Firms that clean glass facades want to take people off ropes and cradles. They need a window cleaning robot that holds itself on upright glass, washes and wipes it, and finds its own way over the joints between panes. Two people carry it to the wall. It then works through a shift in sun, rain and its own wash water, and has to stop before the edge of the glass or a projecting frame.

One 12 mm line brings power and water from the ground. Up to 25 m of it hangs from the robot. A separate safety rope is clipped on. The worn cleaning tool is changed on site, without tools.

The maker is a small machine builder with machining, sheet metal and assembly of its own. Suppliers nearby cast, forge, mould, extrude, print, form plastics and rubber, coat metal and make circuit boards.

| Item | Target or limit |
|---|---|
| Volume | 100 a year |
| Size on the glass | at most 1,100 × 1,000 × 260 mm |
| Mass without the line | at most 25 kg |
| Hanging line, with water | 5 kg |
| Supply | 48 V DC, 800 W continuous |
| Grip | no slip on wet glass (friction 0.2), in any heading, with one independent part of the grip lost |
| Supply lost | stays on the wall for 20 min |
| Strip washed in one pass | at least 650 mm |
| Rate while wiping | 150 m²/h |
| Joints and beads across its path | up to 25 mm wide and 6 mm high |
| Safety rope's fixing | 1,800 N along the rope |
| Each carrying handle | 300 N, square to the glass |
| Electrics | IP65 |

---

**What wet glass demands**

At the mass limit, robot and line weigh 30 kg. My parts add up to 27.9 kg, so I size for 32.9 kg, or about 320 N. At friction 0.2 the grip must press with 320 / 0.2 = 1,600 N after one part of it has failed. Lying across the wall at full reach, the weight also acts about 0.16 m from the turning axis: 320 × 0.16 = 51 N m.

**Walking over joints**

| Choice | Alternative | Why it loses |
|---|---|---|
| Two sets of cups that grip in turn | Wheels under one suction chamber | At 75 kPa of vacuum a joint 25 wide and 6 deep opens 150 mm² under the seal, which leaks about 1,800 l/min. Two small pumps move 24. |
| Inner cups shaped to the room | Round inner cups | The largest that fits is 99 across. Three hold about 330 N, under the 451 N that weight and braking ask. |
| Ball screw with brake | Self-locking screw, lead 2 | 0.5 m/s would need 15,000 rpm. |
| Head sliding square to the glass | Head on hinged arms | With arms 100 long, pivoted 80 off the glass, 20 N of drag changes the pressure by 16 N. |

Eight outer cups sit in pairs on four pod feet. Four inner cups sit on a centre foot, under a turret and a carriage. While the centre grips, the body slides or turns on it; then the pods grip and the centre foot catches up.

At 75 kPa of vacuum an 80 mm cup pulls π × 39² × 0.075 = 358 N. Three pods hold 6 × 358 × 0.2 = 430 N. An inner cup covers about 18,000 mm² and pulls 1,300 N, so three hold 780 N in a straight climb.

The inner cups stand in two pairs, each 203 long, with 40 between them. To get past a 25 mm joint and straddle it, the foot must move about 203 + 25 = 228 mm. The stroke is 250.

**Five drives and what they must give**

- **Stroke.** A 1.27 N m servo on a 12 × 10 ball screw gives 2π × 1.27 × 0.9 / 0.01 = 718 N at 0.5 m/s. Weight plus braking at 4 m/s² asks 320 + 131 = 451 N. For a moment the servo could push with 1,800 N, more than the cups hold, so its drive is limited to 500 N in a climb. With the 53 N weight of carriage and centre foot that makes 553 N, under the 780 N that three inner cups hold. While the pods hold and the centre foot catches up, the limit is 100 N. That still moves the foot, which asks 53 + 21 = 74 N, and if it jams the pods bear 100 + 320 - 53 = 367 N, under the 430 N of three. Lying across, both limits must be lower still, by a sum yet to be done. Two angular-contact bearings take the thrust, and four blocks on two 15 mm rails guide the carriage. A full-speed overrun brings 4.1 J of motion and 3.8 J of weight, an estimated 9.1 J with the servo's rotor, to a 12 J shock absorber.
- **Yaw.** 0.32 N m × 560 × 0.36 gives about 64 N m, rated at 60, against 51. The worm set has 80 teeth of module 1.5, behind a 7:1 gearhead with a brake. A crossed-roller ring, 80 × 96, carries the turret through ±11°, so a quarter turn takes five steps. At ±20° it would take three, but the inner cups would have to be a sixth smaller, and lying across at full stroke three of them would hold only an estimated 1.01 times the load.
- **Lifts.** All five use one motor with a self-locking Tr8 × 2 screw: 200 N at 80 mm/s. They raise a foot 20 and reach 5 past the glass plane. The force that flattens the lips is still to be measured.
- **Head lift.** The springs pull 120 N with the head up. On a 16 mm crank that is at most 1.9 N m, against 3.
- **Brush.** A 100 W motor with a 10:1 gearhead is rated at 1.9 N m and 325 rpm, or 65 W at the roller.

Two rods guide each foot. The centre pair carries the whole robot, an estimated 45 N m each. At 13.96 mm that is 45,000 / 267 = 168 MPa, so these rods are tempered 420 steel. Each step loads them anew, over 800 times an hour, so their fatigue at the foot's edge has still to be worked out.

**Washing and wiping**

The roller is 100 across and 720 long. Eight nozzles of 0.075 l/min wet the glass ahead of it, and a rubber blade behind wipes. Two springs stretched 19 at 1.4 N/mm press the head on with 53 N. It floats 8 towards the glass and 26 off it. For a bead the crank raises it 24, which leaves the blade 20 clear.

The roller sits on two short shafts, and a spring holds it on its drive pin. Pushed 8 mm aside, it comes out by hand.

Six thumb screws clamp the rear blade between its bar and a tapped strip. Their heads lie on the brush's side: about 40 are free there up to the bristles, and a screw needs 20 to come out. Behind the strip only 2 are left to the chassis with the head up. With the robot off the wall and the screws out, strip and blade come away on the glass side.

**Staying on when something fails**

Each pod and each inner cup is a vacuum zone with its own valve, check valve, flow fuse and sensor. Unpowered valves hold vacuum. Two pumps draw on one gallery, so either serves all zones. A 57 Wh battery feeds pumps, control and four valves: 24 + 12 + 8 = 44 W. Optical sensors look for the glass edge and ultrasonic ones for frames 250 ahead; stopping at 4 m/s² takes 31 mm plus their delay.

**Pieces for a hundred robots a year**

This volume doesn't repay injection moulds, so shapes follow sheet, plate and printed nylon.

| Pieces | Material | Process, and what it asks |
|---|---|---|
| Body shell, top panel | ABS | Vacuum formed; the shell's walls have 3.5° of draft |
| Pods, end caps, board box, grease case | PA12 | Laser-sintered; bosses and hollows come free |
| Hood, deck | aluminium 5052-H32 | Laser-cut; the hood is folded five times |
| Chassis, carriage, feet, arms, ribs | aluminium 6061-T6 | Laser-cut plate, holes and milled faces finished afterwards |
| Drive blocks, turret, cup backs | aluminium 6061-T6 | Milled or turned; bearing seats bored in one set-up |
| Centre rods | stainless steel 420 | Turned and ground |
| Pod rods, brush stubs, worm adjuster | stainless steel 303 | Turned |
| Handles | stainless steel 304 | Bent from 10 mm rod |
| Cup lips; blades | EPDM | Compression moulded; cut from sheet |
| Circuit boards | FR4 | Etched and placed |

Motors, screws, worm set, rails, bearings, pumps, valves, sensors and battery are bought.

**Lines that move, and the order of building**

Four vacuum tubes and two flat cables reach the carriage through an energy chain of radius 28, seven tube diameters. Slack loops serve the head and feet. The boards lie in a gasketed box under the roof hatch.

Rails, tail block and lift units go on the chassis first. The carriage follows with its turret and meshed worm, then the ball screw, whose blocks are dowelled. Feet and cups come from below. Pumps, deck and boards follow, then the shell and the head, which is built aside. Hood, box lid, battery and top panel come last. Battery and board box are reached by lifting off the top panel.

**Against the brief**

| Target | Verdict |
|---|---|
| 100 a year | Met: the only moulds are for cup lips and formed covers |
| Size | Met: about 960 × 870 × 230, and about 242 high with feet and head at full reach |
| 25 kg | Missed: about 27.9 kg. Question to the buyer: are 14 kg for each carrier acceptable, or must plates and covers be thinned and their strength worked out anew? |
| 5 kg of line | Met: included in every grip figure |
| 48 V, 800 W | Met: servo drive 10 A, brush 2.1 A and converter about 2.3 A make 14.4 A, or 690 W. The ground supply must bear peaks of 36 A for a tenth of a second |
| Grip with one part lost | Missed lying across, otherwise to be tested: climbing holds by the sums above, but lying across at full stroke three inner cups hold an estimated 1.2 times the load before braking, which has still to be worked out. Until a sum with braking shows that they hold, only half steps are allowed lying across, too short for joints |
| 20 min without supply | Met: a full 57 Wh would last 78 min; the charger stops short of that, but half a charge still gives 39 min |
| 650 mm strip | Met: 720 |
| 150 m²/h | To be tested: a step may take 4.3 s; strokes and lifts use 2.3, leaving 2.0 for venting and gripping |
| Joints 25 × 6 | To be tested: stroke and lift suffice, lying across only once full steps are allowed there, but each foot is rigid, so the lips must take any step between panes. How the controls tell a joint from the glass's edge is yet to be worked out |
| Rope, 1,800 N | Met with the rope straight behind the tail: the pull acts 22 above the chassis and the screws stand 6 from the block's edge, which puts 1,650 N on average on each of four M6 screws, and about 2,100 on the worst, where even soft stainless yields at 4,200. Between the screws' holes the chassis, whose middle lies 25 below the pull, bends at 1,800 × 25 / ((112 - 4 × 6.6) × 6² / 6) = 88 MPa, of 276 at yield. Other directions are to be tested |
| Handle, 300 N | Met: 150 N × 35 mm gives 106 MPa in the side bar's lug, at the hole, and 6061-T6 yields at 276 |
| IP65 | To be tested: the outside electrics are rated so; the board box isn't proven |
| Sun, rain and wash water | To be worked out: the heat in the closed board box in full sun. The yaw ring is plain bearing steel behind seals, and may have to become stainless |
| Tool change by hand | Met: the roller is pushed aside and lifted out, and six thumb screws release the rear blade |
| Stop at edge or frame | Missed tail first at full speed: the edge sensors there lead the outer cups by 340 - 331 = 9 mm, and stopping takes 31. They must stand further out, or the robot must back up more slowly. Otherwise to be tested |

Some limits remain. After losing an inner cup the robot takes half steps in every heading; lying across, they raise the estimated margin to 1.4 before braking. It turns back at projecting frames. Dirty water runs down the pane. With the head raised for a bead, about 165 mm of glass before it stays unwiped, and the last 50 or so unbrushed too; beyond it about 80 is wiped but not brushed. The cups also tread on wiped glass, and may mark it. Question to the buyer: may these strips and marks be finished by hand? If not, the robot needs a blade behind its cups, and a head that comes down closer to a bead.

**Still open**

The model that follows doesn't have what these may still ask of it:

- Full steps lying across wait for the sum with braking, and for the thrust limits there.
- Its release waits for both, and for all that is named above as still to be tested or worked out.
- The mass, the unwiped strips and the cup marks wait for the buyer's answers.
- The tail's edge sensors wait for a new place or a lower speed.

design.py (build123d, millimetres) builds the pieces and their assembly, and ends with product, the parts list, where each made piece names the folder of its shop programs. Its other words: bodies: what moves as one, the first standing still; joins: how the copies of a body hold; joints: a tree, each at 0 in the pose drawn; stops: copies that meet at the end of a range; couples: gears, screws, belts and cables; followers: pushed along until they touch; springs: their two ends; cables: drawn only; order: each copy with the way it comes from, and how far; show: about six seconds of the product at work; stands: false if it is held, hung or bolted down; mounted: what a wall, door or bench holds; yearly: how many are made in a year; spec: the ratings, loads, sizes and flows of such a product; drives: what moves each axis; tools: tool points with their payload. Part 1 of 5:

FILE: design.py
"""Facade cleaning robot: a vacuum stepper with a brush head that floats and lifts.

Sizes are in the robot's own axes: X across, Y towards the tail, Z out of the glass.
Eight outer cups on four pod feet and four inner cups on the centre foot grip in turn;
the body lifts, turns and slides on the centre foot.
"""
import math
from functools import cache

from build123d import *


ON_GLASS = Pos(0, 0, 581) * Rot(90, 0, 0)  # upright glass, head down, the hood's lip at z = 0
UP, DOWN, RIGHT, LEFT, AFT, FORE = (0, 0, 1), (0, 0, -1), (1, 0, 0), (-1, 0, 0), (0, 1, 0), (0, -1, 0)
SIDES = (1, -1)
ON_BASE, HANGING = (Align.CENTER, Align.CENTER, Align.MIN), (Align.CENTER, Align.CENTER, Align.MAX)

# Threads and fits
PITCH = {3: 0.5, 4: 0.7, 5: 0.8, 6: 1, 8: 1.25, 12: 1.75}  # ISO metric coarse
CLEAR = {3: 3.4, 4: 4.5, 5: 5.5, 6: 6.6}
G14, G18, M8_FINE, M12_FINE, M25_FINE = (13.157, 1.337), (9.728, 0.907), (8, 1), (12, 1), (25, 1.5)  # major diameter and pitch of G1/4, G1/8 and the fine threads
LEAD_IN, PLAY, PRESS, TIGHT, BEARING_FIT = 0.5, 0.04, 0.04, 0.02, 0.01  # TIGHT: how far under size the seats of dowels are reamed; BEARING_FIT: k5 on a shaft, M7 in a bore
NIP = 0.2  # a clamped bearing stands so far proud of its seat, so that the cover bears on it
B608, B6001, B7000 = (8, 22, 7, 12.5), (12, 28, 8, 17.1), (10, 26, 8, 15)  # bore, outside, width, inner ring's outside
DOWEL_D, DOWEL_L = 4, 12  # two locate each block of the stroke and yaw drives, and take its thrust


def pairs(u, v):
    return [(a * u, b * v) for a in SIDES for b in SIDES]


def polar(r, angle, centre=(0, 0)):
    return centre[0] + r * math.cos(math.radians(angle)), centre[1] + r * math.sin(math.radians(angle))


def circle_of(r, count, start=0):
    return [polar(r, start + 360 * k / count) for k in range(count)]


def row(count, pitch):
    return [pitch * (k - (count - 1) / 2) for k in range(count)]


def moved(points, to):
    return [(u + to[0], v + to[1]) for u, v in points]


def flip(point):
    return (-point[0], *point[1:])


def whole(half):
    return [*half, *map(flip, half[::-1])]


# Heights off the glass
CUP_H, FOOT_T = 20, 8
LIFT_UP, LIFT_DOWN = 20, 5  # travel off the glass, and past it for uneven panes
FOOT_TOP = CUP_H + FOOT_T
CHASSIS_Z, CHASSIS_T = FOOT_TOP + LIFT_UP, 6
FLOOR = CHASSIS_Z + CHASSIS_T
GUIDE_H = 16  # MGN15 rail and block
CARRIAGE_Z, CARRIAGE_T = FLOOR + GUIDE_H, 8
TABLE = CARRIAGE_Z + CARRIAGE_T
DECK_Z, DECK_T = 151, 2
DECK = DECK_Z + DECK_T

# Body shell: corners of its facets, right half
SKIRT_Z, SHELL_WALL, SHELL_ROUND, DRAFT = 32, 2.5, 8, 3.5
RIDGE_TAIL, RIDGE_REAR, RIDGE_CREASE, RIDGE_FRONT, RIDGE_NOSE = (86, 338, 178), (104, 104, 211), (117, -82, 228), (99, -309, 193), (86, -407, 171)
EAVE_REAR, EAVE_FRONT = (185, 232, 116), (185, -339, 116)
HIP, EAVE_TAIL = (185, 275), (158, 372, 110)  # the tail
NOSE_CUT_Y, NOSE_CUT_Z, NOSE_SLOT_X, NOSE_SLOT_Z = -352, 92, 20, 130  # the skirt is cut back under the hood, and slotted for the head's tongue
TAIL_CUT_X, TAIL_CUT_Z, WELL_LAP, WELL_WALL = (-62, 30), 106, 3, 2  # way out for tether and rope, and the well that closes it, with room for the eye to turn
STOP_BUTTON_Y, STOP_BUTTON_D = 355, 16.2
HATCH_X, HATCH_Y, HATCH_ROUND = 85, (-295, 88), 12  # opening under the top panel
PANEL = [(98, -309, 195), (145, -183, 186), (130, 44, 199), (103, 104, 213)]
PANEL_WALL, COVER_GAP = 2, 0.3
CATCH_Y, CATCH_W, CATCH_T, CATCH_L, CATCH_BACK, BARB, CATCH_PULL = (-255, -140, 38), 20, 1.6, 19, 30, 1.3, 0.3
CATCH_EYE, KEEPER_EYE = (-11.5, -4.2), (6, -8.5)  # for the panel's lanyard
FINGER, FINGER_SLOT, FINGER_CUP = (140, -85), (15, 46), (58, 42, 15)  # under the panel's right edge
BOSS_REACH, BOSS_H, NOSE_BOSS, TAIL_BOSS_X = 5.7, 52, (164, -333), 130

# Pods, handles and outer cups
POD_Y, POD_WALL, POD_ROUND = 176, 2, 6
POD_FOOT, POD_KNEE = (208, 38), (206.5, 70)  # X and Z of the outer wall's lower edge and of its fold
FRONT_POD_TOP, REAR_POD_TOP = ((196, 155), (160, 161)), ((197, 149), (152, 162))  # outer and inner edge
POD_HALF, POD_TOP_HALF = 95, 56
POD_TIP, POD_HEEL = (163, 360, 130), (177, 364, 38)
POD_SCREWS, HEEL_SCREW = [(-66, 82), (66, 82), (0, 104)], (140, 72)  # along the pod and off the glass
NOTCH_W, NOTCH_Z = 156, 70
HANDLE_D, HANDLE_SPAN, HANDLE_X, HANDLE_Z, HANDLE_BEND = 10, 144, 211, 35, 15  # 30 of room for the fingers, to the pod's edge and to the glass
HANDLE_LEGS, HANDLE_LUG_W, HANDLE_LUG_END = [POD_Y + s * HANDLE_SPAN / 2 for s in (-1, 1)], 24, 8
CUP_D, CUP_X, CUP_SPREAD, CUP_RIM = 80, 162, 115, 4
SOLE_Z, CUP_PORT, LIP_BEND, LIP_BEAD = 4, 4.2, 3, 1.5  # the lips are drawn free; the glass bends them back by LIP_BEND
LIP_EDGE, LIP_ROOT, LIP_PORT, PAD_D, PAD_H = 1, 2.5, 8, 7, 2

# Inner cups: four quarters of the room that the outer cups leave at full yaw
# At -75 kPa an inner cup pulls 1300 N and an outer one 360 N. On wet glass (friction 0.2) the inner cups hold 1040 N and three pods 430 N, against 320 N of weight.
# Lying across at full stroke the weight also twists the centre foot with 51 N m. Before braking, four cups hold 1.9 times that load and three 1.2 times; in half steps three hold 1.4 times.
# Either pair of cups is shorter than the stroke, and the gap between the pairs straddles a joint or bead up to 30 wide and 8 high.
LIP_ROOM = 7  # between two free lips, for both spread on the glass
QUARTER_X, QUARTER_Y, QUARTER_REACH, QUARTER_ROUND = LIP_ROOM / 2, (20, 223), CUP_X - CUP_D / 2 - LIP_ROOM, 12
BACK_T, BACK_RIB_W, BACK_SCREWS, BACK_PORT, BACK_SINK = 4, 14, [(62, 42), (18, 100)], (32, 50), (10, 3.5)
PAD_EDGE, PAD_PITCH = 13, 19
QUARTERS = [(1, 1), (1, -1), (-1, -1), (-1, 1)]  # right rear, right front, left front, left rear

# Lifts: the same motor serves all five
LIFT_X, LIFT_BLOCK = 150, (44, 80, 38)
LIFT_TOP = FLOOR + LIFT_BLOCK[2]
ROD_D, ROD_Y, ROD_PILOT = 12, 29, 2
# The two centre rods carry the whole robot, up to 45 N m each: 167 MPa in the thick part, and the flange's four screws keep it shut to 70 N m.
CENTRE_ROD_D, CENTRE_ROD_STEP, COLLAR_D, COLLAR_H, COLLAR_SCREWS = 14, (63, 66.5), 34, 5, circle_of(12.5, 4, 45)
BUSH_D, BUSH_L, CENTRE_BUSH_D, CENTRE_BUSH_L = 14, 15, 16, 10
RODS = [(0, ROD_Y), (0, -ROD_Y)]
SPINDLE_D, SPINDLE_LEAD, SPINDLE_L, NUT_SEAT_D = 8, 2, 72, 10.3  # Tr8 x 2
MOTOR_D, MOTOR_PILOT, LIFT_MOTOR_H, LIFT_FLANGE, LIFT_NOSE = 42, 25, 40, 4, 18  # a flat motor of 28 and its driver above the flange, the thrust bearings below
LIFT_MOTOR_SCREWS, NUT_SCREWS = pairs(17, 17), [(0, 8), (0, -8)]
EAR_T, EAR_SCREWS = 8, pairs(16.5, 33)
BAR_T, BAR_H, BAR_HALF, BAR_SCREW_Y, BAR_SCREW_Z = 4, 28, 260, 13, 12
BAR_X = LIFT_X + LIFT_BLOCK[0] / 2
SWITCH_Y, SWITCH_GAP = 54, 0.5
PODS = [(side, end) for side in SIDES for end in (-1, 1)]  # right front, right rear, left front, left rear

# Yaw joint
YAW_RANGE, YAW_STOP = 11, 16  # a wider range would narrow the inner cups
SLEW_BORE, SLEW_D, SLEW_W, SLEW_SINK = 80, 96, 8, 2  # crossed-roller ring RA8008
SLEW_Z = TABLE - SLEW_SINK
SLEW_SHOULDER, SLEW_LIP = 85, 91
RING_D, RING_Z, RING_H, RING_SCREWS = 118, TABLE + NIP, 11, circle_of(53.5, 6, 30)
TURRET_FLANGE_D, TURRET_FLANGE_Z, WHEEL_Z, TURRET_TOP = 102, 90, 97, 102
TURRET_STEM_D, TURRET_STEM_W, STEM_TOP = 78, 30, SLEW_Z + NIP
DISC_T, DISC_SCREWS = 3, pairs(21.5, 26)
TUBE_HOLE_D, TUBE_HOLES, TURRET_SWITCH = 11, [(30, 0), (-30, 0)], (28, -16)
MODULE, TEETH, WORM_D, WORM_L, WHEEL_W, WHEEL_WEB, BACKLASH = 1.5, 80, 20, 36, 10, 4, 0.1
WHEEL_D, WHEEL_RIM_D, WHEEL_SCREWS = 124.4, 104, circle_of(45.5, 6)
WORM_X, WORM_Z = -(MODULE * TEETH + WORM_D) / 2, WHEEL_Z + WHEEL_W / 2
WORM_BLOCK_W, WORM_BLOCK_BASE, WORM_SEAT, WORM_WALL, WORM_END = 33, 8, 33, 10, 52  # the block's two walls stand WORM_SEAT from the worm's middle
WORM_FACE, WORM_COVER_T = WORM_SEAT + WORM_WALL, 8
ADJUSTER_Y, ADJUSTER_L, ADJUSTER_BORE, ADJUSTER_PIN_D, ADJUSTER_PINS = WORM_SEAT + B7000[2], 10, 10, 3, [(8, 0), (-8, 0)]
WORM_BLOCK_HOLES, WORM_BLOCK_DOWELS, WORM_COVER_SCREWS = pairs(11, WORM_SEAT + WORM_WALL / 2), [(-6, 22), (-6, -22)], pairs(12, 12)
YAW_PLATE_Y, PLATE_T, YAW_PLATE_SCREW, YAW_PLATE_DOWEL = -74, 8, 14, 6
GEARHEAD_R = 17.5
GEARHEAD_SCREWS = circle_of(GEARHEAD_R, 4, 45)
STOP_PIN_D, TURRET_PIN_D, PIN_L, TURRET_PIN_DEPTH, STOP_PIN_R, STOP_PIN_Z = 5, 4, 18, 12, 54.5, 93.5  # hardened dowels; they take the drive's peak, 1.5 kN
STOP_PINS = [polar(STOP_PIN_R, 90 + s * (YAW_STOP + math.degrees(math.asin((STOP_PIN_D + TURRET_PIN_D) / 2 / STOP_PIN_R)))) for s in SIDES]
READ_HEAD_Y, READ_HEAD_SCREWS = -67, [(-7, 0), (7, 0)]

# Stroke
STROKE, STROKE_MIDDLE, SCREW_LEAD = 250, -12, 10  # ball screw 12 x 10
# Past either end the carriage trips a limit switch, then meets a shock absorber. That stops a full-speed run down the wall, weight included, and the inner cups keep their grip on wet glass.
LIMIT_OVER, BUFFER_OVER, BUFFER_STROKE = 1, 2, 12
STROKE_ENDS = [STROKE_MIDDLE + s * STROKE / 2 for s in (-1, 1)]
RAIL_X, RAIL_Y, RAIL_W, RAIL_L, RAIL_PITCH = 110, -22, 15, 420, 40  # MGN15
DATUM_Y, DATUM_H = (-202, -2, 158), 3  # the right rail is pushed against three pins, and the left one follows the carriage
BLOCKS, BLOCK_SCREWS = [(s * RAIL_X, y) for s in SIDES for y in (-51, 31)], pairs(12.5, 10)
BLOCK_THREAD, WASHER_T = 4, 0.5
CARRIAGE_X, CARRIAGE_FRONT, CARRIAGE_REAR = 126, -78, 52
SCREW_X, SCREW_Z = 80, 99
NUT_BRACKET_Y, NUT_BRACKET_L, NUT_BRACKET_SCREW, NUT_BRACKET_DOWEL, BALL_NUT_D = -27, 18, 7, 14.5, 24
BALL_NUT_SCREWS = [polar(16, a) for a in (30, 150, 210, 330)]
IDLE_Y, IDLE_L, IDLE_DOWEL, THRUST_Y, THRUST_L, PEDESTAL_W, PEDESTAL_SCREW = -237, 12, 4, 190, 18, 32, 11
IDLE_BEARING_Y, CLIP_GROOVE, CLIP_T = IDLE_Y - B608[2] / 2, (6, 0.75), 0.7  # DIN 6799 clip for an 8 mm shaft
THRUST_HEEL, THRUST_HEEL_H = 36, 16  # a second pair of screws stands so far behind the first: 1800 N of thrust pulls 1.1 kN on each
THRUST_FACE, THRUST_PAIR, COVER_T, COVER_SCREWS = THRUST_Y + THRUST_L / 2 + NIP, 2 * B608[2], 2, circle_of(14, 4, 45)  # an angular-contact pair of the 608's size, shut in by a cover
SERVO_PLATE_Y, SERVO_PLATE_SCREW, SERVO_PLATE_DOWEL = 243, 16, 24
SERVO_W, SERVO_L, SERVO_PILOT, SERVO_SCREWS = 60, 112, 50, circle_of(35, 4, 45)  # 60 mm servo flange
COUPLING_Y, SCREW_STUB = 207, 9
GUARD_D, GUARD_WALL, GUARD_SPIGOT, GUARD_RIB, GUARD_CRUSH = 40, 2, 4.5, 1.6, 0.05
BUFFER_L, BUFFER_NOSE, STOP_T, STOP_SCREW = 52, 10, 16, 8
STOP_Z = CARRIAGE_Z + CARRIAGE_T / 2
CARRIAGE_ENDS = [(-1, CARRIAGE_FRONT + STROKE_ENDS[0]), (1, CARRIAGE_REAR + STROKE_ENDS[1])]  # the way, and where its leading edge stops
STOP_Y = [y + s * (BUFFER_OVER + BUFFER_STROKE + BUFFER_NOSE + STOP_T / 2) for s, y in CARRIAGE_ENDS]
LIMIT_SWITCHES, LIMIT_SIZE, LIMIT_SCREWS = [(76, y + s * LIMIT_OVER) for s, y in CARRIAGE_ENDS], (30, 12, 13), [(-10, 0), (10, 0)]  # the carriage passes over them
TETHER_D, TUBE_D, CUP_TUBE_D, MOTOR_CABLE_D, FLAT_CABLE_T, LEAD_D, FEED_D = 12, 6, 4, 5, 3, 3, 4
CHAIN_X, CHAIN_W, CHAIN_T, CHAIN_R, CHAIN_Z = -108, 36, 12, 28, 88.5  # the bend is 7 diameters of the tubes and 9 of the flat cables
CHAIN_LANES, CHAIN_END_L, CHAIN_END_Y, CHAIN_END_SCREWS = row(6, 4.8), 24, (-10, -22), [(-9, 0), (9, 0)]  # on the carriage, under the deck

# Chassis and what stands on it
CHASSIS_X = BAR_X + BAR_T
TAIL_BLOCK_X, TAIL_BLOCK_Y, TAIL_BLOCK_T, TAIL_BLOCK_H, TAIL_SCREWS = (-72, 40), 319, 12, 44, (-65, -20, 16, 32)
GLAND_X, EYE_Z, WELL_SCREW = -45, 76, (-21, 91)
CHASSIS_FRONT, CHASSIS_REAR = -374, 372
REBATES, REBATE_H, REBATE_ROUND = [(40, 64, -252, -190), (40, 64, 144, 230), (40, 92, 144, 182)], 1.5, 11  # at the ends of the stroke the raised centre foot passes under the chassis here
PUMP_X, PUMP_Y, PUMP_MOUNTS, MOUNT_H, MOUNT_THREAD = 80, -356, [(-45, 0), (45, 11), (45, -11)], 10, 4.5
RESERVOIR, RESERVOIR_H = (149, -18), 66
CONVERTER, CONTACTOR, CONVERTER_SCREWS = (-103, 306), (-98, 264), [(-21, 0), (21, 0)]
FUSE_BLOCK, FUSE_BLOCK_SCREWS = (-32, 274), [(-19, 0), (19, 0)]
SERVO_DRIVE, SERVO_DRIVE_SCREWS = (22, 278), [(0, 16), (0, -16)]
TAIL_SENSOR = (130, 340)
# Two ultrasonic sensors at either end look along the glass and see a frame 250 ahead; from full speed the robot stops in 40, their delay included.
SONAR_SIZE, SONAR_SCREWS, SONAR_X, SONAR_NOTCH, SONAR_LEAD, LEAD_HOLE_D = (31, 23, 12), [(-12, -18), (12, -18)], (98, 300), (40, 54), (115, 334), 10  # SONAR_X: at the tail, on the head
POST_D, POSTS = 10, [(s * x, y) for s in SIDES for x, y in ((130, -240), (140, 22), (132, 120))]

# Deck
DECK_X, DECK_FRONT, DECK_REAR = 128, -296, 184
BATTERY, BATTERY_Y, BATTERY_EAR_T, BATTERY_EARS = (124, 72, 26), -257, 3, [(-71, 0), (71, 0)]  # it comes out through the hatch
WATER_VALVE, WATER_VALVE_SIZE, WATER_VALVE_SCREWS, WATER_PORT_Z = (0, 162), (76, 30, 34), [(-28, 8), (28, -8)], 16
MANIFOLD, MANIFOLD_Y, ZONES = (188, 34, 22), 112, row(8, 22)  # a zone for each pod and each inner cup; a pump draws on each end of the one gallery through a check valve, so either holds all zones
GALLERY_D, GALLERY_Z, OUTLET_Z, OUTLET_DEPTH, PORT_DEPTH, VALVE_PORT = 8.8, 7, 16, 12, (8, 6), 2.5
CHECK_D, CHECK_L = 4.5, 8  # a check valve under each valve shuts its zone in when another leaks, or the pumps stop
# Each zone runs gallery, check valve, valve, flow fuse, filter, sensor, cups: nothing shuts between a sensor and its cups.
# If the valves drop out with four zones off the glass, their fuses bleed 6 l/min together, and the pumps keep the other four at -64 kPa; the pods slide at -42.
VALVE_SCREWS, VALVE_SUPPLY, VALVE_OUTLET, VALVE_H = [(-6.5, -12), (6.5, 12)], (5.5, 0), (0, -7), 28
MANIFOLD_SCREWS = [(-66, -12), (66, 12)]
BOX_X, BOX_Y, BOX_H, BOX_WALL, BOX_BOSS, GASKET_T, GASKET_GAP, LID_T = 79, (-214, 22), 42, 5, 8, 3, 2, 5  # the boards' sealed box lies under the hatch
BOX_SCREWS = [(s * (BOX_X + 1.5), y) for s in SIDES for y in (BOX_Y[0] + 6.5, -117, BOX_Y[1] - 6.5)]
LID_ROUND, LUG_H, LID_LUGS = 3.5, 14, [(0, BOX_Y[0] - 1.5), (0, BOX_Y[1] + 1.5), *whole([(BOX_X + 1.5, -22)])]
LID_SCREWS = [*BOX_SCREWS, *LID_LUGS]  # at most 95 apart, so the lid bows by under a quarter of the gasket's squeeze
ENTRY_H, ENTRY_X, ENTRY_Y, SIDE_HOLES, FEED_HOLES, REAR_HOLES = 18, (-38.5, 38.5), (-172, -62), row(5, 12), row(6, 9.6), row(8, 7.5)
ENTRY_Z = DECK + BOX_H - ENTRY_H / 2
BOARD_T, BOARD_Z, BOARD_MARGIN, BOARD_ZONES = 1.6, DECK_Z + 8, 5, row(8, 15)
BOARDS = {"Power board": ((144, 56), (0, -179)), "Control board": ((144, 76), (0, -110)), "Valve board": ((144, 84), (0, -27))}  # size and centre
MOTORS = ("left front", "left rear", "centre", "yaw", "head lift", "brush", "right front", "right rear")
SOCKETS = {  # sockets that differ in their pins differ in their housings
    "Power board": {**{name: (x, 18) for name, x in zip(MOTORS, row(8, 13))}, "inlet": (4, -18), "bus": (52, -16)},
    "Control board": {"supply": (-3, 10), "valves": (16, -31), "bus": (-24, -31), "servo": (-44, -20), "stop": (-26, 12), "contactor": (-22, 31), "left tail": (-42, 25), "right tail": (42, 32)},
    "Valve board": {**{f"pressure {k + 1}": (x, 30) for k, x in enumerate(BOARD_ZONES)}, **{f"valve {k + 1}": (x, 16) for k, x in enumerate(BOARD_ZONES)},
                    "battery": (-44, -35), "converter": (-44, -22), "left pump": (-44, -9), "flow": (44, -35), "water": (44, -23), "right pump": (44, -9), "supply": (-24, -35), "control": (10, -35)}}

# Head: points are (Y, Z)
HOOD = [(-347, 50), (-347, 129), (-363, 149), (-415, 170), (-532, 153), (-547, 116), (-581, 92)]
HOOD_HALF, HOOD_T, HOOD_BEND = 402, 1.2, 2
HOOD_NOTCH = [(0, -1, 194), (1, 3, 194), (1, 12, 162), (2, 17, 162), (2, 17, 132), (2, 54, 90), (3, 3, 90)]  # facet, distance along it, X
HOOD_SCREW_X, HOOD_SCREWS = 264, [(2, 40), (3, 107)]  # facet, distance along it
CAP_RIM, CAP_WALL, CAP_X, CAP_LEAN = [*HOOD, (-568, 56), (-537, 40), (-374, 38)], 2, 435, 10
CAP_SCREWS = [(-365, 62), (-505, 126), (-548, 68)]
# The head slides square to the glass on two rails, so drag doesn't change its pressure, and of the springs' 54 N the rear blade takes about 20 and the brush the rest.
FLOAT = (-8, 26)  # towards the glass, and off it
BRACKET_X, BRACKET_T, BRACKET_SCREWS = 148, 12, (-334, -350, -365)
HEAD_RAIL, HEAD_RAIL_L, HEAD_BLOCK_Z = (-398, 102), 90, 94  # MGN15
ARM_T, RIB_T = 8, 8
RAIL_SEAT_X = BRACKET_X + BRACKET_T / 2
ARM_X = RAIL_SEAT_X + GUIDE_H + ARM_T / 2
BEAM, BEAM_W, BEAM_H, BEAM_WALL, BEAM_SCREWS = (-445, 112), 40, 20, 2, (-10, 10)
BEAM_TOP, BEAM_UNDER = BEAM[1] + BEAM_H / 2, BEAM[1] - BEAM_H / 2
CHEEK_X, CHEEK_T, PLUG_L = 384, 5, 20
SPRING_X, SPRING_Y, SPRING_POSTS, SPRING_POST_D = 192, -372, (74, 141), 10  # the lower post stands in the bracket, and the arm's slot ends on it
# Inside its hooks a spring is 55 long free, 74 fitted and 98 with the head up. At 1.4 N/mm it pulls 27 N, and 61 N at most: 700 MPa in the hooks.
SPRING_D, SPRING_WIRE, SPRING_STRETCH, SPRING_COILS = 24, 2.2, 19, 14
SPRING_Z, SPRING_L = SPRING_POSTS[0] + SPRING_POST_D / 2, SPRING_POSTS[1] - SPRING_POSTS[0] - SPRING_POST_D
KEY_HOLE_D = 8  # in the beam
TONGUE_W, TONGUE_T, CRANK_R, CRANK_ANGLE, CRANK_T, ROLLER_D, ROLLER_W = 30, 6, 16, 60, 8, 16, 11  # half a turn of the crank lifts the head 24, and the rear blade 20, off the glass
HEAD_LIFT = (-CRANK_R / 2, BEAM_UNDER - TONGUE_T - ROLLER_D / 2 + CRANK_R * math.cos(math.radians(CRANK_ANGLE)))  # X and Z of the crank's axis
ROLLER_GAP, STUD_HEAD, STUD_L, STUD_THREAD, STUD_WASHER_T = 0.6, 12.2, 16, 8, 1.6  # cam follower KR16: 8 of plain 6 mm shank, then M6
HEAD_LIFT_Y, CRANK_Y = -357, -374  # of the motor's plate and the crank's back; the follower's nut swings between them
BRUSH, BRUSH_D, BRUSH_HALF, BRUSH_SHIFT, CORE_D, CORE_WALL, BRISTLE_ROWS = (-478, 47), 100, 360, 8, 50, 1.5, 16  # the glass bends the bristles by 3
DOG_DEPTH, DOG_SLOT, DOG_PIN_L = 8, (4.3, 6), 24  # pushed DOG_DEPTH to the left, the roller leaves its drive pin and comes out without a tool
BRUSH_SPRING_D, BRUSH_SPRING_WIRE, BRUSH_SPRING_FREE, BRUSH_SPRING_COILS = 15, 1.2, 33, 5  # 18 N
HOUSING_D, HOUSING_X, HOUSING_SCREWS = 34, 375, circle_of(21, 3, 90)
BRUSH_BEARING_X, PULLEY_X, PULLEY_L, BELT_Z = 383, 395, 19, 13  # two bearings side by side carry each stub; the belt runs BELT_Z from the end of a pulley's hub
BELT_CENTRES, BELT_ANGLE, PULLEY_TEETH, PULLEY_D = 90, 32, 20, 30.7  # HTD 280-5M, 9 wide
BRUSH_MOTOR, BELT_TAKE_UP = polar(BELT_CENTRES, BELT_ANGLE, BRUSH), 2  # the motor slides so far in slots, to tension the belt
BRUSH_MOTOR_SCREWS = moved(circle_of(GEARHEAD_R, 4, 45 + BELT_ANGLE), BRUSH_MOTOR)
BLADE_BAR, BLADE_BAR_Y, BLADE_BAR_Z, BLADE_T, STRIP_T, BLADE_BEND = (6, 16), (-545, -385), 30, 2.5, 2, 4  # the glass folds the rear blade over by BLADE_BEND
BLADE_HALF, BLADE_SCREWS, BAR_END_SCREWS = (410, 430), row(6, 136), (-4, 4)
BLADE_GAP = 2  # the front blade keeps the splash in, and stands clear of the dry glass and its grit
CLAMP_T, THUMB_L = 3, 12  # the rear blade's strip is tapped for thumb screws, which come out by hand on the brush's side
SENSOR_X, SENSOR_REACH, SENSOR_BLOCK_T, SENSOR_BLOCK_SCREWS = 360, 16, 8, (-6, 6)
SPRAY, SPRAY_D, SPRAY_WALL, SPRAY_START = (-532, 84), 8, 2, 8
NOZZLES, NOZZLE_L = row(8, 90)[4:], 9  # eight fans overlap on the glass between front blade and brush: 0.6 l/min at 2 bar


# ---------------------------------------------------------------- features that many pieces share

def seats(points, out=UP):
    """A place at each point, with its Z pointing out of the face."""
    return [Plane(p, z_dir=out).location for p in points]


def at_z(points, z, out=UP):
    return seats([(x, y, z) for x, y in points], out)


def at_y(points, y, out=AFT):
    return seats([(x, y, z) for x, z in points], out)


def at_x(points, x, out=RIGHT):
    return seats([(x, y, z) for y, z in points], out)


def outline(points, plane=Plane.XY):
    """A sketch through the points; a third number rounds that corner."""
    with BuildSketch(plane) as sketch:
        Polygon(*(p[:2] for p in points), align=None)
        for u, v, r in (p for p in points if len(p) == 3):
            fillet(sketch.vertices().sort_by_distance((u, v, 0))[0], r)
    return sketch.sketch


def window(x0, x1, y0, y1, r=6):
    return outline([(x0, y0, r), (x1, y0, r), (x1, y1, r), (x0, y1, r)])


def turned(profile):
    """Revolves (radius, z) points about Z."""
    revolve(outline(profile, Plane.XZ), Axis.Z)


def barrel(d, z0, z1, at=(0, 0), mode=Mode.ADD):
    with Locations((*at, z0)):
        Cylinder(d / 2, z1 - z0, align=ON_BASE, mode=mode)


def block(x0, x1, y0, y1, z0, z1, mode=Mode.ADD):
    with Locations((x0, y0, z0)):
        Box(x1 - x0, y1 - y0, z1 - z0, align=Align.MIN, mode=mode)


def studs(places, d, length):
    with Locations(*places):
        Cylinder(d / 2, length, align=ON_BASE)


def hexagon(across, z0, z1, mode=Mode.ADD):
    corners = circle_of(across / math.sqrt(3), 6)
    extrude(outline(corners, Plane.XY.offset(z0)), z1 - z0, mode=mode)


def drill(places, d, depth, lead_in=0):
    with Locations(*places):
        Cylinder(d / 2, depth, align=HANGING, mode=Mode.SUBTRACT)
        if lead_in:
            Cone(d / 2, d / 2 + lead_in, lead_in, align=HANGING, mode=Mode.SUBTRACT)


def tap(places, size, depth):
    """A blind thread, with its core hole three pitches deeper."""
    drill(places, size, depth)
    drill(places, size - PITCH[size], depth + 3 * PITCH[size])


def dowel_holes(points):
    drill(at_z(points, 0, DOWN), DOWEL_D - TIGHT, DOWEL_L / 2 + 1.5)


def inset_line(points, by):
    """The open line moved to its left."""
    ways = [(Vector(b) - Vector(a)).normalized() for a, b in zip(points, points[1:])]
    lefts = [Vector(-w.Y, w.X) for w in ways]
    mitres = [(a + b) / (1 + a.dot(b)) for a, b in zip([lefts[0], *lefts], [*lefts, lefts[-1]])]
    return [(p[0] + m.X * by, p[1] + m.Y * by) for p, m in zip(points, mitres)]


def turns(points):
    """How far the line turns to the left at each corner, in degrees."""
    headings = [math.degrees(math.atan2(b[1] - a[1], b[0] - a[0])) for a, b in zip(points, points[1:])]
    return [(b - a + 180) % 360 - 180 for a, b in zip(headings, headings[1:])]


def folded(points, t, r, plane):
    """The section of a bent sheet that lies to the left of the line."""
    other, left = inset_line(points, t), [a > 0 for a in turns(points)]
    near = [points[0], *((*p, r + t * k) for p, k in zip(points[1:], left)), points[-1]]
    far = [other[0], *((*p, r + t * (not k)) for p, k in zip(other[1:], left)), other[-1]]
    return outline([*near, *far[::-1]], plane)


def facet(a, b, c, inside):
    normal = (Vector(b) - Vector(a)).cross(Vector(c) - Vector(a)).normalized()
    return Plane(a, z_dir=normal if normal.dot(Vector(a) - Vector(inside)) > 0 else -normal)


def faceted(blank, facets, inset=0, radius=0):
    """The blank cut back to its facets, less inset, with every edge rounded."""
    for plane in facets:
        blank = blank.split(plane.offset(-inset - radius), Keep.BOTTOM)
    core = blank.solids()[0]
    return core.offset_3d(None, radius, kind=Kind.ARC) if radius else core


def on_facet(plane, start, way, out=1):
    """The place where a line meets a facet, with X level and Z along its normal."""
    normal = plane.z_dir * out
    across = Vector(RIGHT) if abs(normal.X) < 1e-6 else Vector(AFT)
    return Plane(plane.intersect(Axis(start, way)), x_dir=across, z_dir=normal).location


def mirrored(piece):
    with BuildPart() as other:
        mirror(piece, Plane.YZ)
    return other.part


# ---------------------------------------------------------------- covers

def skirt(a, b, through):
    """A drafted wall that runs from a to b."""
    out = Vector(b[1] - a[1], a[0] - b[0], 0).normalized()
    out = out if out.dot(Vector(a[0], a[1], 0)) > 0 else -out
    return Plane(through, z_dir=out * math.cos(math.radians(DRAFT)) + Vector(0, 0, math.sin(math.radians(DRAFT))))


HEART = (0, 0, 80)
RIDGE = [RIDGE_TAIL, RIDGE_REAR, RIDGE_CREASE, RIDGE_FRONT, RIDGE_NOSE]
TAIL_SLOPE, REAR_ROOF, MID_ROOF, FRONT_ROOF, NOSE_ROOF = (facet(a, flip(a), b, HEART) for a, b in zip([EAVE_TAIL, *RIDGE], RIDGE))
SLOPES = [(RIDGE_TAIL, EAVE_TAIL, EAVE_REAR), (RIDGE_TAIL, RIDGE_REAR, EAVE_REAR), (RIDGE_REAR, RIDGE_CREASE, EAVE_REAR),
          (RIDGE_CREASE, EAVE_REAR, EAVE_FRONT), (RIDGE_CREASE, RIDGE_FRONT, EAVE_FRONT), (RIDGE_FRONT, RIDGE_NOSE, EAVE_FRONT)]
CORNERS = [(EAVE_TAIL, HIP, EAVE_TAIL), (EAVE_FRONT, RIDGE_NOSE, EAVE_FRONT)]
SIDE_WALL = {1: skirt(EAVE_REAR, EAVE_FRONT, EAVE_REAR), -1: skirt(*map(flip, (EAVE_REAR, EAVE_FRONT, EAVE_REAR)))}
HIP_WALL = {1: skirt(*CORNERS[0]), -1: skirt(*map(flip, CORNERS[0]))}
TAIL_WALL, NOSE_WALL = (skirt(p, flip(p), p) for p in (EAVE_TAIL, RIDGE_NOSE))
SHELL_FACETS = [TAIL_SLOPE, REAR_ROOF, MID_ROOF, FRONT_ROOF, NOSE_ROOF, TAIL_WALL, NOSE_WALL, *SIDE_WALL.values(),
                *(facet(*t, HEART) for t in SLOPES), *(facet(*map(flip, t), HEART) for t in SLOPES),
                *(skirt(*c) for c in CORNERS), *(skirt(*map(flip, c)) for c in CORNERS)]
PANEL_PLANE = Plane(RIDGE_CREASE, x_dir=RIGHT, z_dir=FRONT_ROOF.z_dir)  # the panel's edge is square to its front facet
STOP_BUTTON = on_facet(TAIL_SLOPE, (0, STOP_BUTTON_Y, 0), UP)
FINGER_FACET, FINGER_WINDOW = facet(*SLOPES[3], HEART), [FINGER[k] + s * FINGER_SLOT[k] / 2 for k in (0, 1) for s in (-1, 1)]
NOSE_CORNER = {1: skirt(*CORNERS[1]), -1: skirt(*map(flip, CORNERS[1]))}


def pod_screws(side, end, inset=0, out=1):
    places = [(SIDE_WALL, at) for at in POD_SCREWS] + [(HIP_WALL, HEEL_SCREW)] * (end > 0)
    return [on_facet(wall[side].offset(-inset), (0, end * POD_Y + y, z), RIGHT, out) for wall, (y, z) in places]


def boss_place(wall, x, y, angle):
    """Where a boss stands on the chassis, with its X towards the wall."""
    way = Vector(*polar(1, angle))
    foot = wall.offset(-SHELL_WALL).intersect(Axis((x, y, FLOOR), way))
    return Pos(foot - way * BOSS_REACH) * Rot(0, 0, angle)


BOSSES = [*(boss_place(SIDE_WALL[s], 0, 0, 90 - 90 * s) for s in SIDES),
          *(boss_place(wall, s * NOSE_BOSS[0], NOSE_BOSS[1], math.degrees(math.atan2(wall.z_dir.Y, wall.z_dir.X))) for s, wall in NOSE_CORNER.items()),
          *(boss_place(TAIL_WALL, s * TAIL_BOSS_X, 0, 90) for s in SIDES)]
BOSS_SCREWS = [(p.position.X, p.position.Y) for p in BOSSES]


@cache
def hull(inset):
    """The body's outer shape, less inset all round."""
    return faceted(Solid.make_box(500, 900, 300, Plane((-250, -450, 0))), SHELL_FACETS, inset, SHELL_ROUND - inset)


def make_body_shell():
    with BuildPart() as shell:
        add(hull(0))
        add(hull(SHELL_WALL), mode=Mode.SUBTRACT)
        split(bisect_by=Plane.XY.offset(SKIRT_Z))
        extrude(Pos(0, 0, DECK) * window(-HATCH_X, HATCH_X, *HATCH_Y, HATCH_ROUND), 100, mode=Mode.SUBTRACT)
        for y in (-POD_Y, POD_Y):
            block(-HANDLE_X, HANDLE_X, y - NOTCH_W / 2, y + NOTCH_W / 2, 0, NOTCH_Z, Mode.SUBTRACT)
        block(-HANDLE_X, HANDLE_X, NOSE_CUT_Y - 100, NOSE_CUT_Y, 0, NOSE_CUT_Z, Mode.SUBTRACT)
        block(-NOSE_SLOT_X, NOSE_SLOT_X, NOSE_CUT_Y - 100, NOSE_CUT_Y, 0, NOSE_SLOT_Z, Mode.SUBTRACT)
        block(*TAIL_CUT_X, TAIL_BLOCK_Y, TAIL_BLOCK_Y + 100, 0, TAIL_CUT_Z, Mode.SUBTRACT)
        for x in (-SONAR_X[0], SONAR_X[0]):
            block(x - SONAR_NOTCH[0] / 2, x + SONAR_NOTCH[0] / 2, TAIL_BLOCK_Y, TAIL_BLOCK_Y + 100, 0, SONAR_NOTCH[1], Mode.SUBTRACT)
        extrude(Pos(0, 0, DECK) * window(*FINGER_WINDOW, 5.5), 100, mode=Mode.SUBTRACT)
        drill([p for side, end in PODS for p in pod_screws(side, end, -1)], 4, 2 * SHELL_WALL)
        drill([STOP_BUTTON * Pos(0, 0, 1)], STOP_BUTTON_D, 2 * SHELL_WALL)
    return shell.part


def make_top_panel():
    with BuildPart() as panel:
        add(hull(-COVER_GAP - PANEL_WALL))
        add(hull(-COVER_GAP), mode=Mode.SUBTRACT)
        extrude(outline([tuple(PANEL_PLANE.to_local_coords(Vector(p)))[:2] for p in whole(PANEL)], PANEL_PLANE), 70, both=True, mode=Mode.INTERSECT)
    return panel.part


def make_panel_catch():
    """A straight leg glued under the panel, with an eye for the lanyard. Its barb's back draws the panel down on the keeper at x = 0, and lets go at 6 to 10 N"""
    face, slope = -COVER_GAP, math.tan(math.radians(CATCH_BACK))
    root, tip = (-CATCH_L + (CATCH_PULL - x) / slope for x in (face, BARB))
    with BuildPart() as catch:
        extrude(outline([(-16, 0), (face, 0), (face, root), (BARB, tip), (BARB, tip - 0.5), (face - 0.5, tip - 5), (face - CATCH_T, tip - 5), (face - CATCH_T, -CATCH_T, 1), (-16, -CATCH_T)], Plane.XZ),
                CATCH_W / 2, both=True)
        extrude(outline([(-15, 0), (-8, 0), (-8, -7.5, 3), (-15, -7.5, 3)], Plane.XZ), CATCH_T / 2, both=True)
        drill(at_y([CATCH_EYE], CATCH_T / 2), 2.5, CATCH_T)
    return catch.part


def make_panel_keeper():
    """Glued under the hatch's edge"""
    top = -COVER_GAP - SHELL_WALL
    with BuildPart() as keeper:
        extrude(outline([(0, top), (12, top), (12, top - 2), (2.5, top - 2), (2.5, -CATCH_L), (0, -CATCH_L)], Plane.XZ), CATCH_W / 2 + 3, both=True)
        extrude(outline([(0, top), (12, top), (12, top - 5), (2.5, -CATCH_L), (0, -CATCH_L)], Plane.XZ), 1, both=True)
        drill(at_y([KEEPER_EYE], 1), 2.5, 2)
    return keeper.part


def make_finger_cup():
    """Glued behind the shell's slot; three fingertips hook under the panel's edge here"""
    w, d, h = FINGER_CUP
    with BuildPart() as cup:
        extrude(window(-w / 2, w / 2, -d / 2, d / 2, 7), -h)
        extrude(window(3 - w / 2, w / 2 - 3, 3 - d / 2, d / 2 - 3, 4), 2 - h, mode=Mode.SUBTRACT)
    return cup.part


def make_tail_well():
    """Closes the tail round eye and gland. It laps behind the shell's cut-out, and sheds the rain towards the glass"""
    x0, x1, y, top = TAIL_CUT_X[0] - WELL_LAP, TAIL_CUT_X[1] + WELL_LAP, TAIL_BLOCK_Y + TAIL_BLOCK_T / 2, TAIL_CUT_Z + WELL_WALL
    with BuildPart() as well:
        block(x0 - WELL_WALL, x1 + WELL_WALL, y, y + 100, FLOOR, top + WELL_WALL)
        block(x0, x1, y + WELL_WALL, y + 100, FLOOR, top, Mode.SUBTRACT)
        split(bisect_by=TAIL_WALL.offset(-SHELL_WALL - 1.5), keep=Keep.BOTTOM)
        for d, at in ((31, (0, EYE_Z)), (35, (GLAND_X, EYE_Z)), (CLEAR[4], WELL_SCREW)):
            drill(at_y([at], y + WELL_WALL), d, WELL_WALL)
    return well.part


def make_shell_boss():
    """Glued inside the shell's drafted wall, screwed from under the chassis"""
    with BuildPart() as boss:
        extrude(outline([(-4.5, 0), (BOSS_REACH, 0), (BOSS_REACH - BOSS_H * math.tan(math.radians(DRAFT)), BOSS_H), (-1, BOSS_H), (-4.5, 16)], Plane.XZ), 10, both=True)
        drill(at_z([(0, 0)], 0, DOWN), 5, 10)
    return boss.part


def pod_facets(end):
    middle = end * POD_Y
    inside = (EAVE_REAR[0], middle, 90)
    foot, knee, eave, crown = ((lambda y, p=p: (p[0], middle + y, p[1])) for p in (POD_FOOT, POD_KNEE, *(REAR_POD_TOP if end > 0 else FRONT_POD_TOP)))
    facets = [facet(foot(0), foot(1), knee(0), inside), facet(knee(0), knee(1), eave(0), inside), facet(eave(0), eave(1), crown(0), inside), Plane(crown(0), z_dir=(-1, 0, 0.2))]
    for s in (-1,) if end > 0 else SIDES:
        facets += [facet(eave(s * POD_TOP_HALF), crown(s * (POD_TOP_HALF - 3)), knee(s * (POD_HALF - 3)), inside), Plane(foot(s * POD_HALF), z_dir=(0.15, s, 0))]
    if end > 0:
        facets += [facet(eave(POD_TOP_HALF - 6), crown(POD_TOP_HALF - 3), POD_TIP, inside), facet(eave(POD_TOP_HALF - 6), knee(POD_HALF - 5), POD_TIP, inside),
                   facet(foot(POD_HALF), POD_HEEL, POD_TIP, inside), facet(crown(POD_TOP_HALF - 3), POD_TIP, (*POD_TIP[:2], 0), inside), Plane(POD_HEEL, z_dir=AFT)]
    return facets


@cache
def pod_cover(end):
    """A right-hand pod: it hugs the shell, is open below and is notched for its handle."""
    blank, facets = Solid.make_box(120, 800, 200, Plane((120, -400, 0))), pod_facets(end)
    skin, room = (faceted(blank, facets, inset, POD_ROUND - inset) for inset in (0, POD_WALL))
    with BuildPart() as pod:
        add(skin)
        add(room, mode=Mode.SUBTRACT)
        add(hull(-COVER_GAP), mode=Mode.SUBTRACT)
        studs(pod_screws(1, end, -0.1), 9, 30)
        add(skin, mode=Mode.INTERSECT)
        split(bisect_by=Plane.XY.offset(POD_FOOT[1]))
        block(0, HANDLE_X, end * POD_Y - NOTCH_W / 2, end * POD_Y + NOTCH_W / 2, 0, NOTCH_Z, Mode.SUBTRACT)
        drill(pod_screws(1, end, 0, -1), 2.7, 9)
    return pod.part


def make_right_front_pod():
    return pod_cover(-1)


def make_right_rear_pod():
    return pod_cover(1)


def make_left_front_pod():
    return mirrored(pod_cover(-1))


def make_left_rear_pod():
    return mirrored(pod_cover(1))


def make_handle():
    reach, half = HANDLE_X - CHASSIS_X, HANDLE_SPAN / 2
    with BuildPart() as handle:
        with BuildLine():
            FilletPolyline((0, -half), (reach, -half), (reach, half), (0, half), radius=HANDLE_BEND)
        with BuildSketch(Plane((0, -half, 0), z_dir=RIGHT)):
            Circle(HANDLE_D / 2)
        sweep()
        tap(at_x([(-half, 0), (half, 0)], 0, LEFT), 5, 10)
    return handle.part


def hood_facet(k):
    """The plane of a facet's outside: x runs along the section from the rear, y along X."""
    start, end = (Vector(0, *HOOD[i]) for i in (k, k + 1))
    along = (end - start).normalized()
    return Plane(start, x_dir=along, z_dir=along.cross(Vector(RIGHT)))


def hood_screws(x, inset=0):
    return [hood_facet(k).location * Pos(s, x, -inset) for k, s in HOOD_SCREWS]


def make_hood():
    with BuildPart() as hood:
        extrude(folded(HOOD, HOOD_T, HOOD_BEND, Plane.YZ), HOOD_HALF, both=True)
        for k in range(HOOD_NOTCH[-1][0] + 1):
            edge = [(s, x) for f, s, x in HOOD_NOTCH if f == k]
            edge = [(-2, edge[0][1]), *edge] + [(math.dist(HOOD[k], HOOD[k + 1]) + 2, edge[-1][1])] * (k < HOOD_NOTCH[-1][0])
            extrude(outline([*edge, *((s, -x) for s, x in edge[::-1])], hood_facet(k)), 4, both=True, mode=Mode.SUBTRACT)
        drill([p for s in SIDES for p in hood_screws(s * HOOD_SCREW_X)], CLEAR[3], HOOD_T)
    return hood.part


def cap_facets():
    inside, sole = (HOOD_HALF, BEAM[0], 90), 42
    end = lambda y, z: (CAP_X - (z - sole) * math.tan(math.radians(CAP_LEAN)), y, z)
    rim = lambda k: (HOOD_HALF + 2, *HOOD[k])
    return [facet(*corners, inside) for corners in (
        (end(0, sole), end(1, sole), end(0, 100)), (rim(1), rim(2), end(-362, 100)), (rim(2), rim(3), end(-372, 114)), (rim(3), rim(4), end(-470, 124)),
        (rim(4), rim(6), end(-540, 98)), ((420, HOOD[0][0], 60), (412, *HOOD[1]), end(-375, sole)), (rim(6), (420, -564, 52), end(-534, sole)))]


@cache
def make_right_end_cap():
    """Closes the hood's end over the belt, and is open towards the glass."""
    walls = [(HOOD[0][0], 0), *CAP_RIM[1:-2], (CAP_RIM[-2][0] - 10, 0)]
    skin = faceted(Solid.extrude(outline(CAP_RIM, Plane.YZ.offset(HOOD_HALF)).face(), (40, 0, 0)), cap_facets())
    room = faceted(Solid.extrude(outline(inset_line(walls, CAP_WALL), Plane.YZ.offset(HOOD_HALF - 1)).face(), (40, 0, 0)), cap_facets(), CAP_WALL)
    ledge = [*inset_line(HOOD[1:5], HOOD_T + 0.5), *inset_line(HOOD[1:5], HOOD_T + 0.5 + CAP_WALL)[::-1]]
    with BuildPart() as cap:
        add(skin)
        add(room, mode=Mode.SUBTRACT)
        studs(at_x(CAP_SCREWS, HOOD_HALF), 9, 40)
        add(skin, mode=Mode.INTERSECT)
        studs(at_x(CAP_SCREWS, CHEEK_X + CHEEK_T), 9, HOOD_HALF - CHEEK_X - CHEEK_T)
        extrude(outline(ledge, Plane.YZ.offset(HOOD_HALF - 5)), 7)  # carries the hood's end
        drill(at_x(CAP_SCREWS, CHEEK_X + CHEEK_T, LEFT), 2.7, 11)
    return cap.part


def make_left_end_cap():
    return mirrored(make_right_end_cap())


# ---------------------------------------------------------------- chassis and deck

def rail_holes(length):
    return row(length // RAIL_PITCH + 1, RAIL_PITCH)


POD_PLACES = [Pos(side * LIFT_X, end * POD_Y, 0) * Rot(0, 0, 90 - 90 * side) for side, end in PODS]
LIFTS = [(side * LIFT_X, end * POD_Y) for side, end in PODS]
HOME_SWITCHES = [(side * LIFT_X, end * (POD_Y - SWITCH_Y)) for side, end in PODS]
RAIL_SCREWS = [(s * RAIL_X, RAIL_Y + y) for s in SIDES for y in rail_holes(RAIL_L)]
DATUM_PINS = [(RAIL_X + (RAIL_W + DOWEL_D) / 2, y) for y in DATUM_Y]
LIFT_BLOCK_SCREWS = [p for lift in LIFTS for p in moved(EAR_SCREWS, lift)]
PUMP_FEET = [(s * (PUMP_X + x), PUMP_Y + y) for s in SIDES for x, y in PUMP_MOUNTS]
END_STOP_SCREWS = [(-RAIL_X + s * STOP_SCREW, y) for y in STOP_Y for s in SIDES]
LIMIT_SWITCH_SCREWS = [p for switch in LIMIT_SWITCHES for p in moved(LIMIT_SCREWS, switch)]
THRUST_SCREWS, THRUST_DOWELS = [*whole([(PEDESTAL_SCREW, 0)]), *whole([(PEDESTAL_SCREW, THRUST_HEEL)])], whole([(PEDESTAL_SCREW, THRUST_HEEL / 2)])
PEDESTAL_SCREWS = [*moved(THRUST_SCREWS, (SCREW_X, THRUST_Y)), *moved(whole([(PEDESTAL_SCREW, 0)]), (SCREW_X, IDLE_Y))]
SERVO_PLATE_SCREWS = [(SCREW_X + s * SERVO_PLATE_SCREW, SERVO_PLATE_Y) for s in SIDES]

CHASSIS_DOWELS = [*moved(THRUST_DOWELS, (SCREW_X, THRUST_Y)), *((SCREW_X + s * x, y) for x, y in ((IDLE_DOWEL, IDLE_Y), (SERVO_PLATE_DOWEL, SERVO_PLATE_Y)) for s in SIDES)]
TAIL_BLOCK_SCREWS = [(x, TAIL_BLOCK_Y) for x in TAIL_SCREWS]
HEAD_BRACKET_SCREWS = [(s * BRACKET_X, y) for s in SIDES for y in BRACKET_SCREWS]
HEAD_LIFT_SCREWS = [(HEAD_LIFT[0] + s * YAW_PLATE_SCREW, HEAD_LIFT_Y) for s in SIDES]
TAIL_SONARS = whole([(SONAR_X[0], CHASSIS_REAR)])
UNIT_SCREWS = [*moved(CONVERTER_SCREWS, CONVERTER), *moved(CONVERTER_SCREWS, CONTACTOR), *moved(FUSE_BLOCK_SCREWS, FUSE_BLOCK), *moved(SERVO_DRIVE_SCREWS, SERVO_DRIVE)]


def make_chassis():
    inner_cup, outer_cup, tail, edge = POD_Y - CUP_SPREAD, POD_Y + CUP_SPREAD, TAIL_BLOCK_Y + 10, BAR_X - 0.5
    bay = lambda y, half: [(edge, y - half), (CUP_X - 10, y - half, 6), (CUP_X - 10, y + half, 6), (edge, y + half)]
    ledge = lambda y: [(edge, y - 56, 3), (CHASSIS_X, y - 50, 3), (CHASSIS_X, y + 50, 3), (edge, y + 56, 3)]  # the side bar stands on it, between two lugs
    half = [(156, CHASSIS_FRONT, 3), (156, -358, 3), (182, -340, 3), (178, -332, 3), (160, -outer_cup - 34, 5), (CUP_X - 10, -outer_cup - 14, 8), (CUP_X - 10, -outer_cup + 14, 8), (edge, -BAR_HALF, 5),
            *ledge(-POD_Y), *bay(-inner_cup, 15), (edge, -18, 3), (185.5, -10, 3), (185.5, 10, 3), (edge, 18, 3), *bay(inner_cup, 15), *ledge(POD_Y),
            (edge, BAR_HALF, 5), (144, outer_cup - 14, 10), (144, CHASSIS_REAR, 5), (78, CHASSIS_REAR, 5), (78, tail, 8)]
    with BuildPart() as chassis:
        extrude(outline(whole(half)), CHASSIS_T)
        # the centre foot sweeps this opening
        extrude(outline([(56, -274, 10), (56, -206, 6), (98, -206, 10), (98, 158, 10), (52, 158, 6), (52, 246, 10), (-56, 246, 10), (-56, 222, 6), (-88, 222, 6), (-88, 176, 3), (-98, 176, 6), (-98, -222, 6),
                         (-88, -222, 3), (-88, -274, 10)]), CHASSIS_T, mode=Mode.SUBTRACT)
        for rebate in REBATES:
            extrude(window(*rebate, REBATE_ROUND), REBATE_H, mode=Mode.SUBTRACT)
        for x0, x1, y0, y1 in ((-126, 126, -328, -292), (44, 128, 256, 304), (68, 132, -280, -254), (-112, -46, -362, -340), (46, 112, -362, -340), (-24, 24, -349, -335)):
            extrude(window(x0, x1, y0, y1), CHASSIS_T, mode=Mode.SUBTRACT)
        for s in SIDES:
            for y0, y1 in ((-110, -86), (86, 110)):
                extrude(window(*sorted((s * 124, s * 162)), y0, y1), CHASSIS_T, mode=Mode.SUBTRACT)
        for d, points in ((MOTOR_PILOT, LIFTS), (BUSH_D + 1, [p for lift in LIFTS for p in moved(RODS, lift)]), (DOWEL_D - TIGHT, [*CHASSIS_DOWELS, *DATUM_PINS]),
                          (CLEAR[4], [*SERVO_PLATE_SCREWS, *HEAD_LIFT_SCREWS, *BOSS_SCREWS, *UNIT_SCREWS]), (CLEAR[5], [*END_STOP_SCREWS, *PEDESTAL_SCREWS, *HEAD_BRACKET_SCREWS, *POSTS]),
                          (CLEAR[6], TAIL_BLOCK_SCREWS), (LEAD_HOLE_D, whole([SONAR_LEAD]))):
            drill(at_z(points, CHASSIS_T), d, CHASSIS_T)
        for size, points in ((3, [*RAIL_SCREWS, *LIMIT_SWITCH_SCREWS, *(p for sonar in TAIL_SONARS for p in moved(SONAR_SCREWS, sonar))]), (4, [*LIFT_BLOCK_SCREWS, *PUMP_FEET]),
                             (6, whole([RESERVOIR])), (M8_FINE[0], [*HOME_SWITCHES, *whole([TAIL_SENSOR])])):
            drill(at_z(points, CHASSIS_T), size, CHASSIS_T)
    return chassis.part


def make_side_bar():
    """Four lugs reach down past the chassis to the handles."""
    low, w = HANDLE_Z - HANDLE_LUG_END - FLOOR, HANDLE_LUG_W / 2
    near, far = HANDLE_LEGS
    half = [(near - w, 0, 2), (near - w, low, 6), (near + w, low, 6), (near + w, 0, 2), (far - w, 0, 2), (far - w, low, 6), (BAR_HALF, low, 6), (BAR_HALF, BAR_H, 6)]
    with BuildPart() as bar:
        extrude(outline(whole(half), Plane.YZ), BAR_T)
        drill(at_x([(y + k, BAR_SCREW_Z) for y, k in pairs(POD_Y, BAR_SCREW_Y)], BAR_T), CLEAR[4], BAR_T)
        drill(at_x([(y + k, HANDLE_Z - FLOOR) for y, k in pairs(POD_Y, HANDLE_SPAN / 2)], BAR_T), CLEAR[5], BAR_T)
    return bar.part


def make_tail_block():
    (x0, x1), half, z = TAIL_BLOCK_X, TAIL_BLOCK_T / 2, EYE_Z - FLOOR
    with BuildPart() as tail:
        extrude(outline([(x0, 0), (x1, 0), (x1, 20, 5), (14, TAIL_BLOCK_H, 8), (x0, TAIL_BLOCK_H, 14)], Plane.XZ), half, both=True)
        drill(at_y([(0, z)], half), 12, TAIL_BLOCK_T)  # the eye screws in, and a thin nut locks it
        drill(at_y([(GLAND_X, z)], half), M25_FINE[0], TAIL_BLOCK_T)
        drill(at_y([(WELL_SCREW[0], WELL_SCREW[1] - FLOOR)], half), 4, TAIL_BLOCK_T)
        tap(at_z([(x, 0) for x in TAIL_SCREWS], 0, DOWN), 6, 12)
    return tail.part


def bar_profile(d, length):
    return [(0, 0), (d / 2 - LEAD_IN, 0), (d / 2, LEAD_IN), (d / 2, length - LEAD_IN), (d / 2 - LEAD_IN, length), (0, length)]


POST_PROFILE = bar_profile(POST_D, DECK_Z - FLOOR)


def make_deck_post():
    with BuildPart() as post:
        turned(POST_PROFILE)
        tap([*at_z([(0, 0)], DECK_Z - FLOOR), *at_z([(0, 0)], 0, DOWN)], 5, 12)
    return post.part


def board_holes(name):
    (w, h), _ = BOARDS[name]
    return pairs(w / 2 - BOARD_MARGIN, h / 2 - BOARD_MARGIN)


STANDOFFS = [p for name, (_, centre) in BOARDS.items() for p in moved(board_holes(name), centre)]
BATTERY_SCREWS, DECK_UNIT_SCREWS = moved(BATTERY_EARS, (0, BATTERY_Y)), [*moved(MANIFOLD_SCREWS, (0, MANIFOLD_Y)), *moved(WATER_VALVE_SCREWS, WATER_VALVE)]
CHAIN_SCREWS = [moved(CHAIN_END_SCREWS, (CHAIN_X, y)) for y in CHAIN_END_Y]


def make_deck():
    """It is the floor of the boards' box, and guides the upper run of the energy chain."""
    ears = [p for x, y in POSTS if x > 0 for p in ((DECK_X, y - 16, 4), (x + 7, y - 8, 4), (x + 7, y + 8, 4), (DECK_X, y + 16, 4))]
    with BuildPart() as deck:
        extrude(outline(whole([(90, DECK_FRONT, 8), (DECK_X, DECK_FRONT + 22, 8), *ears, (DECK_X, DECK_REAR, 12)])), DECK_T)
        for x0, x1, y0, y1 in ((-54, 54, -284, -226), (-82, 112, 34, 88), (-52, 52, 102, 140), (46, 112, 152, 174), (92, 118, -210, -100), (92, 118, -88, 10), (-118, -92, -210, -100)):
            extrude(window(x0, x1, y0, y1), DECK_T, mode=Mode.SUBTRACT)
        extrude(window(CHAIN_X - 16, CHAIN_X + 16, -72, -40, 3), DECK_T, mode=Mode.SUBTRACT)  # the carriage's cables and tubes come up here
        for d, points in ((CLEAR[5], POSTS), (CLEAR[4], DECK_UNIT_SCREWS), (5.4, BATTERY_SCREWS), (4.2, [*STANDOFFS, *CHAIN_SCREWS[1]]), (4, BOX_SCREWS)):
            drill(at_z(points, DECK_T), d, DECK_T)
    return deck.part


def box_outline(inset=0):
    return window(inset - BOX_X, BOX_X - inset, BOX_Y[0] + inset, BOX_Y[1] - inset, BOX_WALL + 1 - inset)


def entry_length(holes):
    return holes[-1] - holes[0] + 14
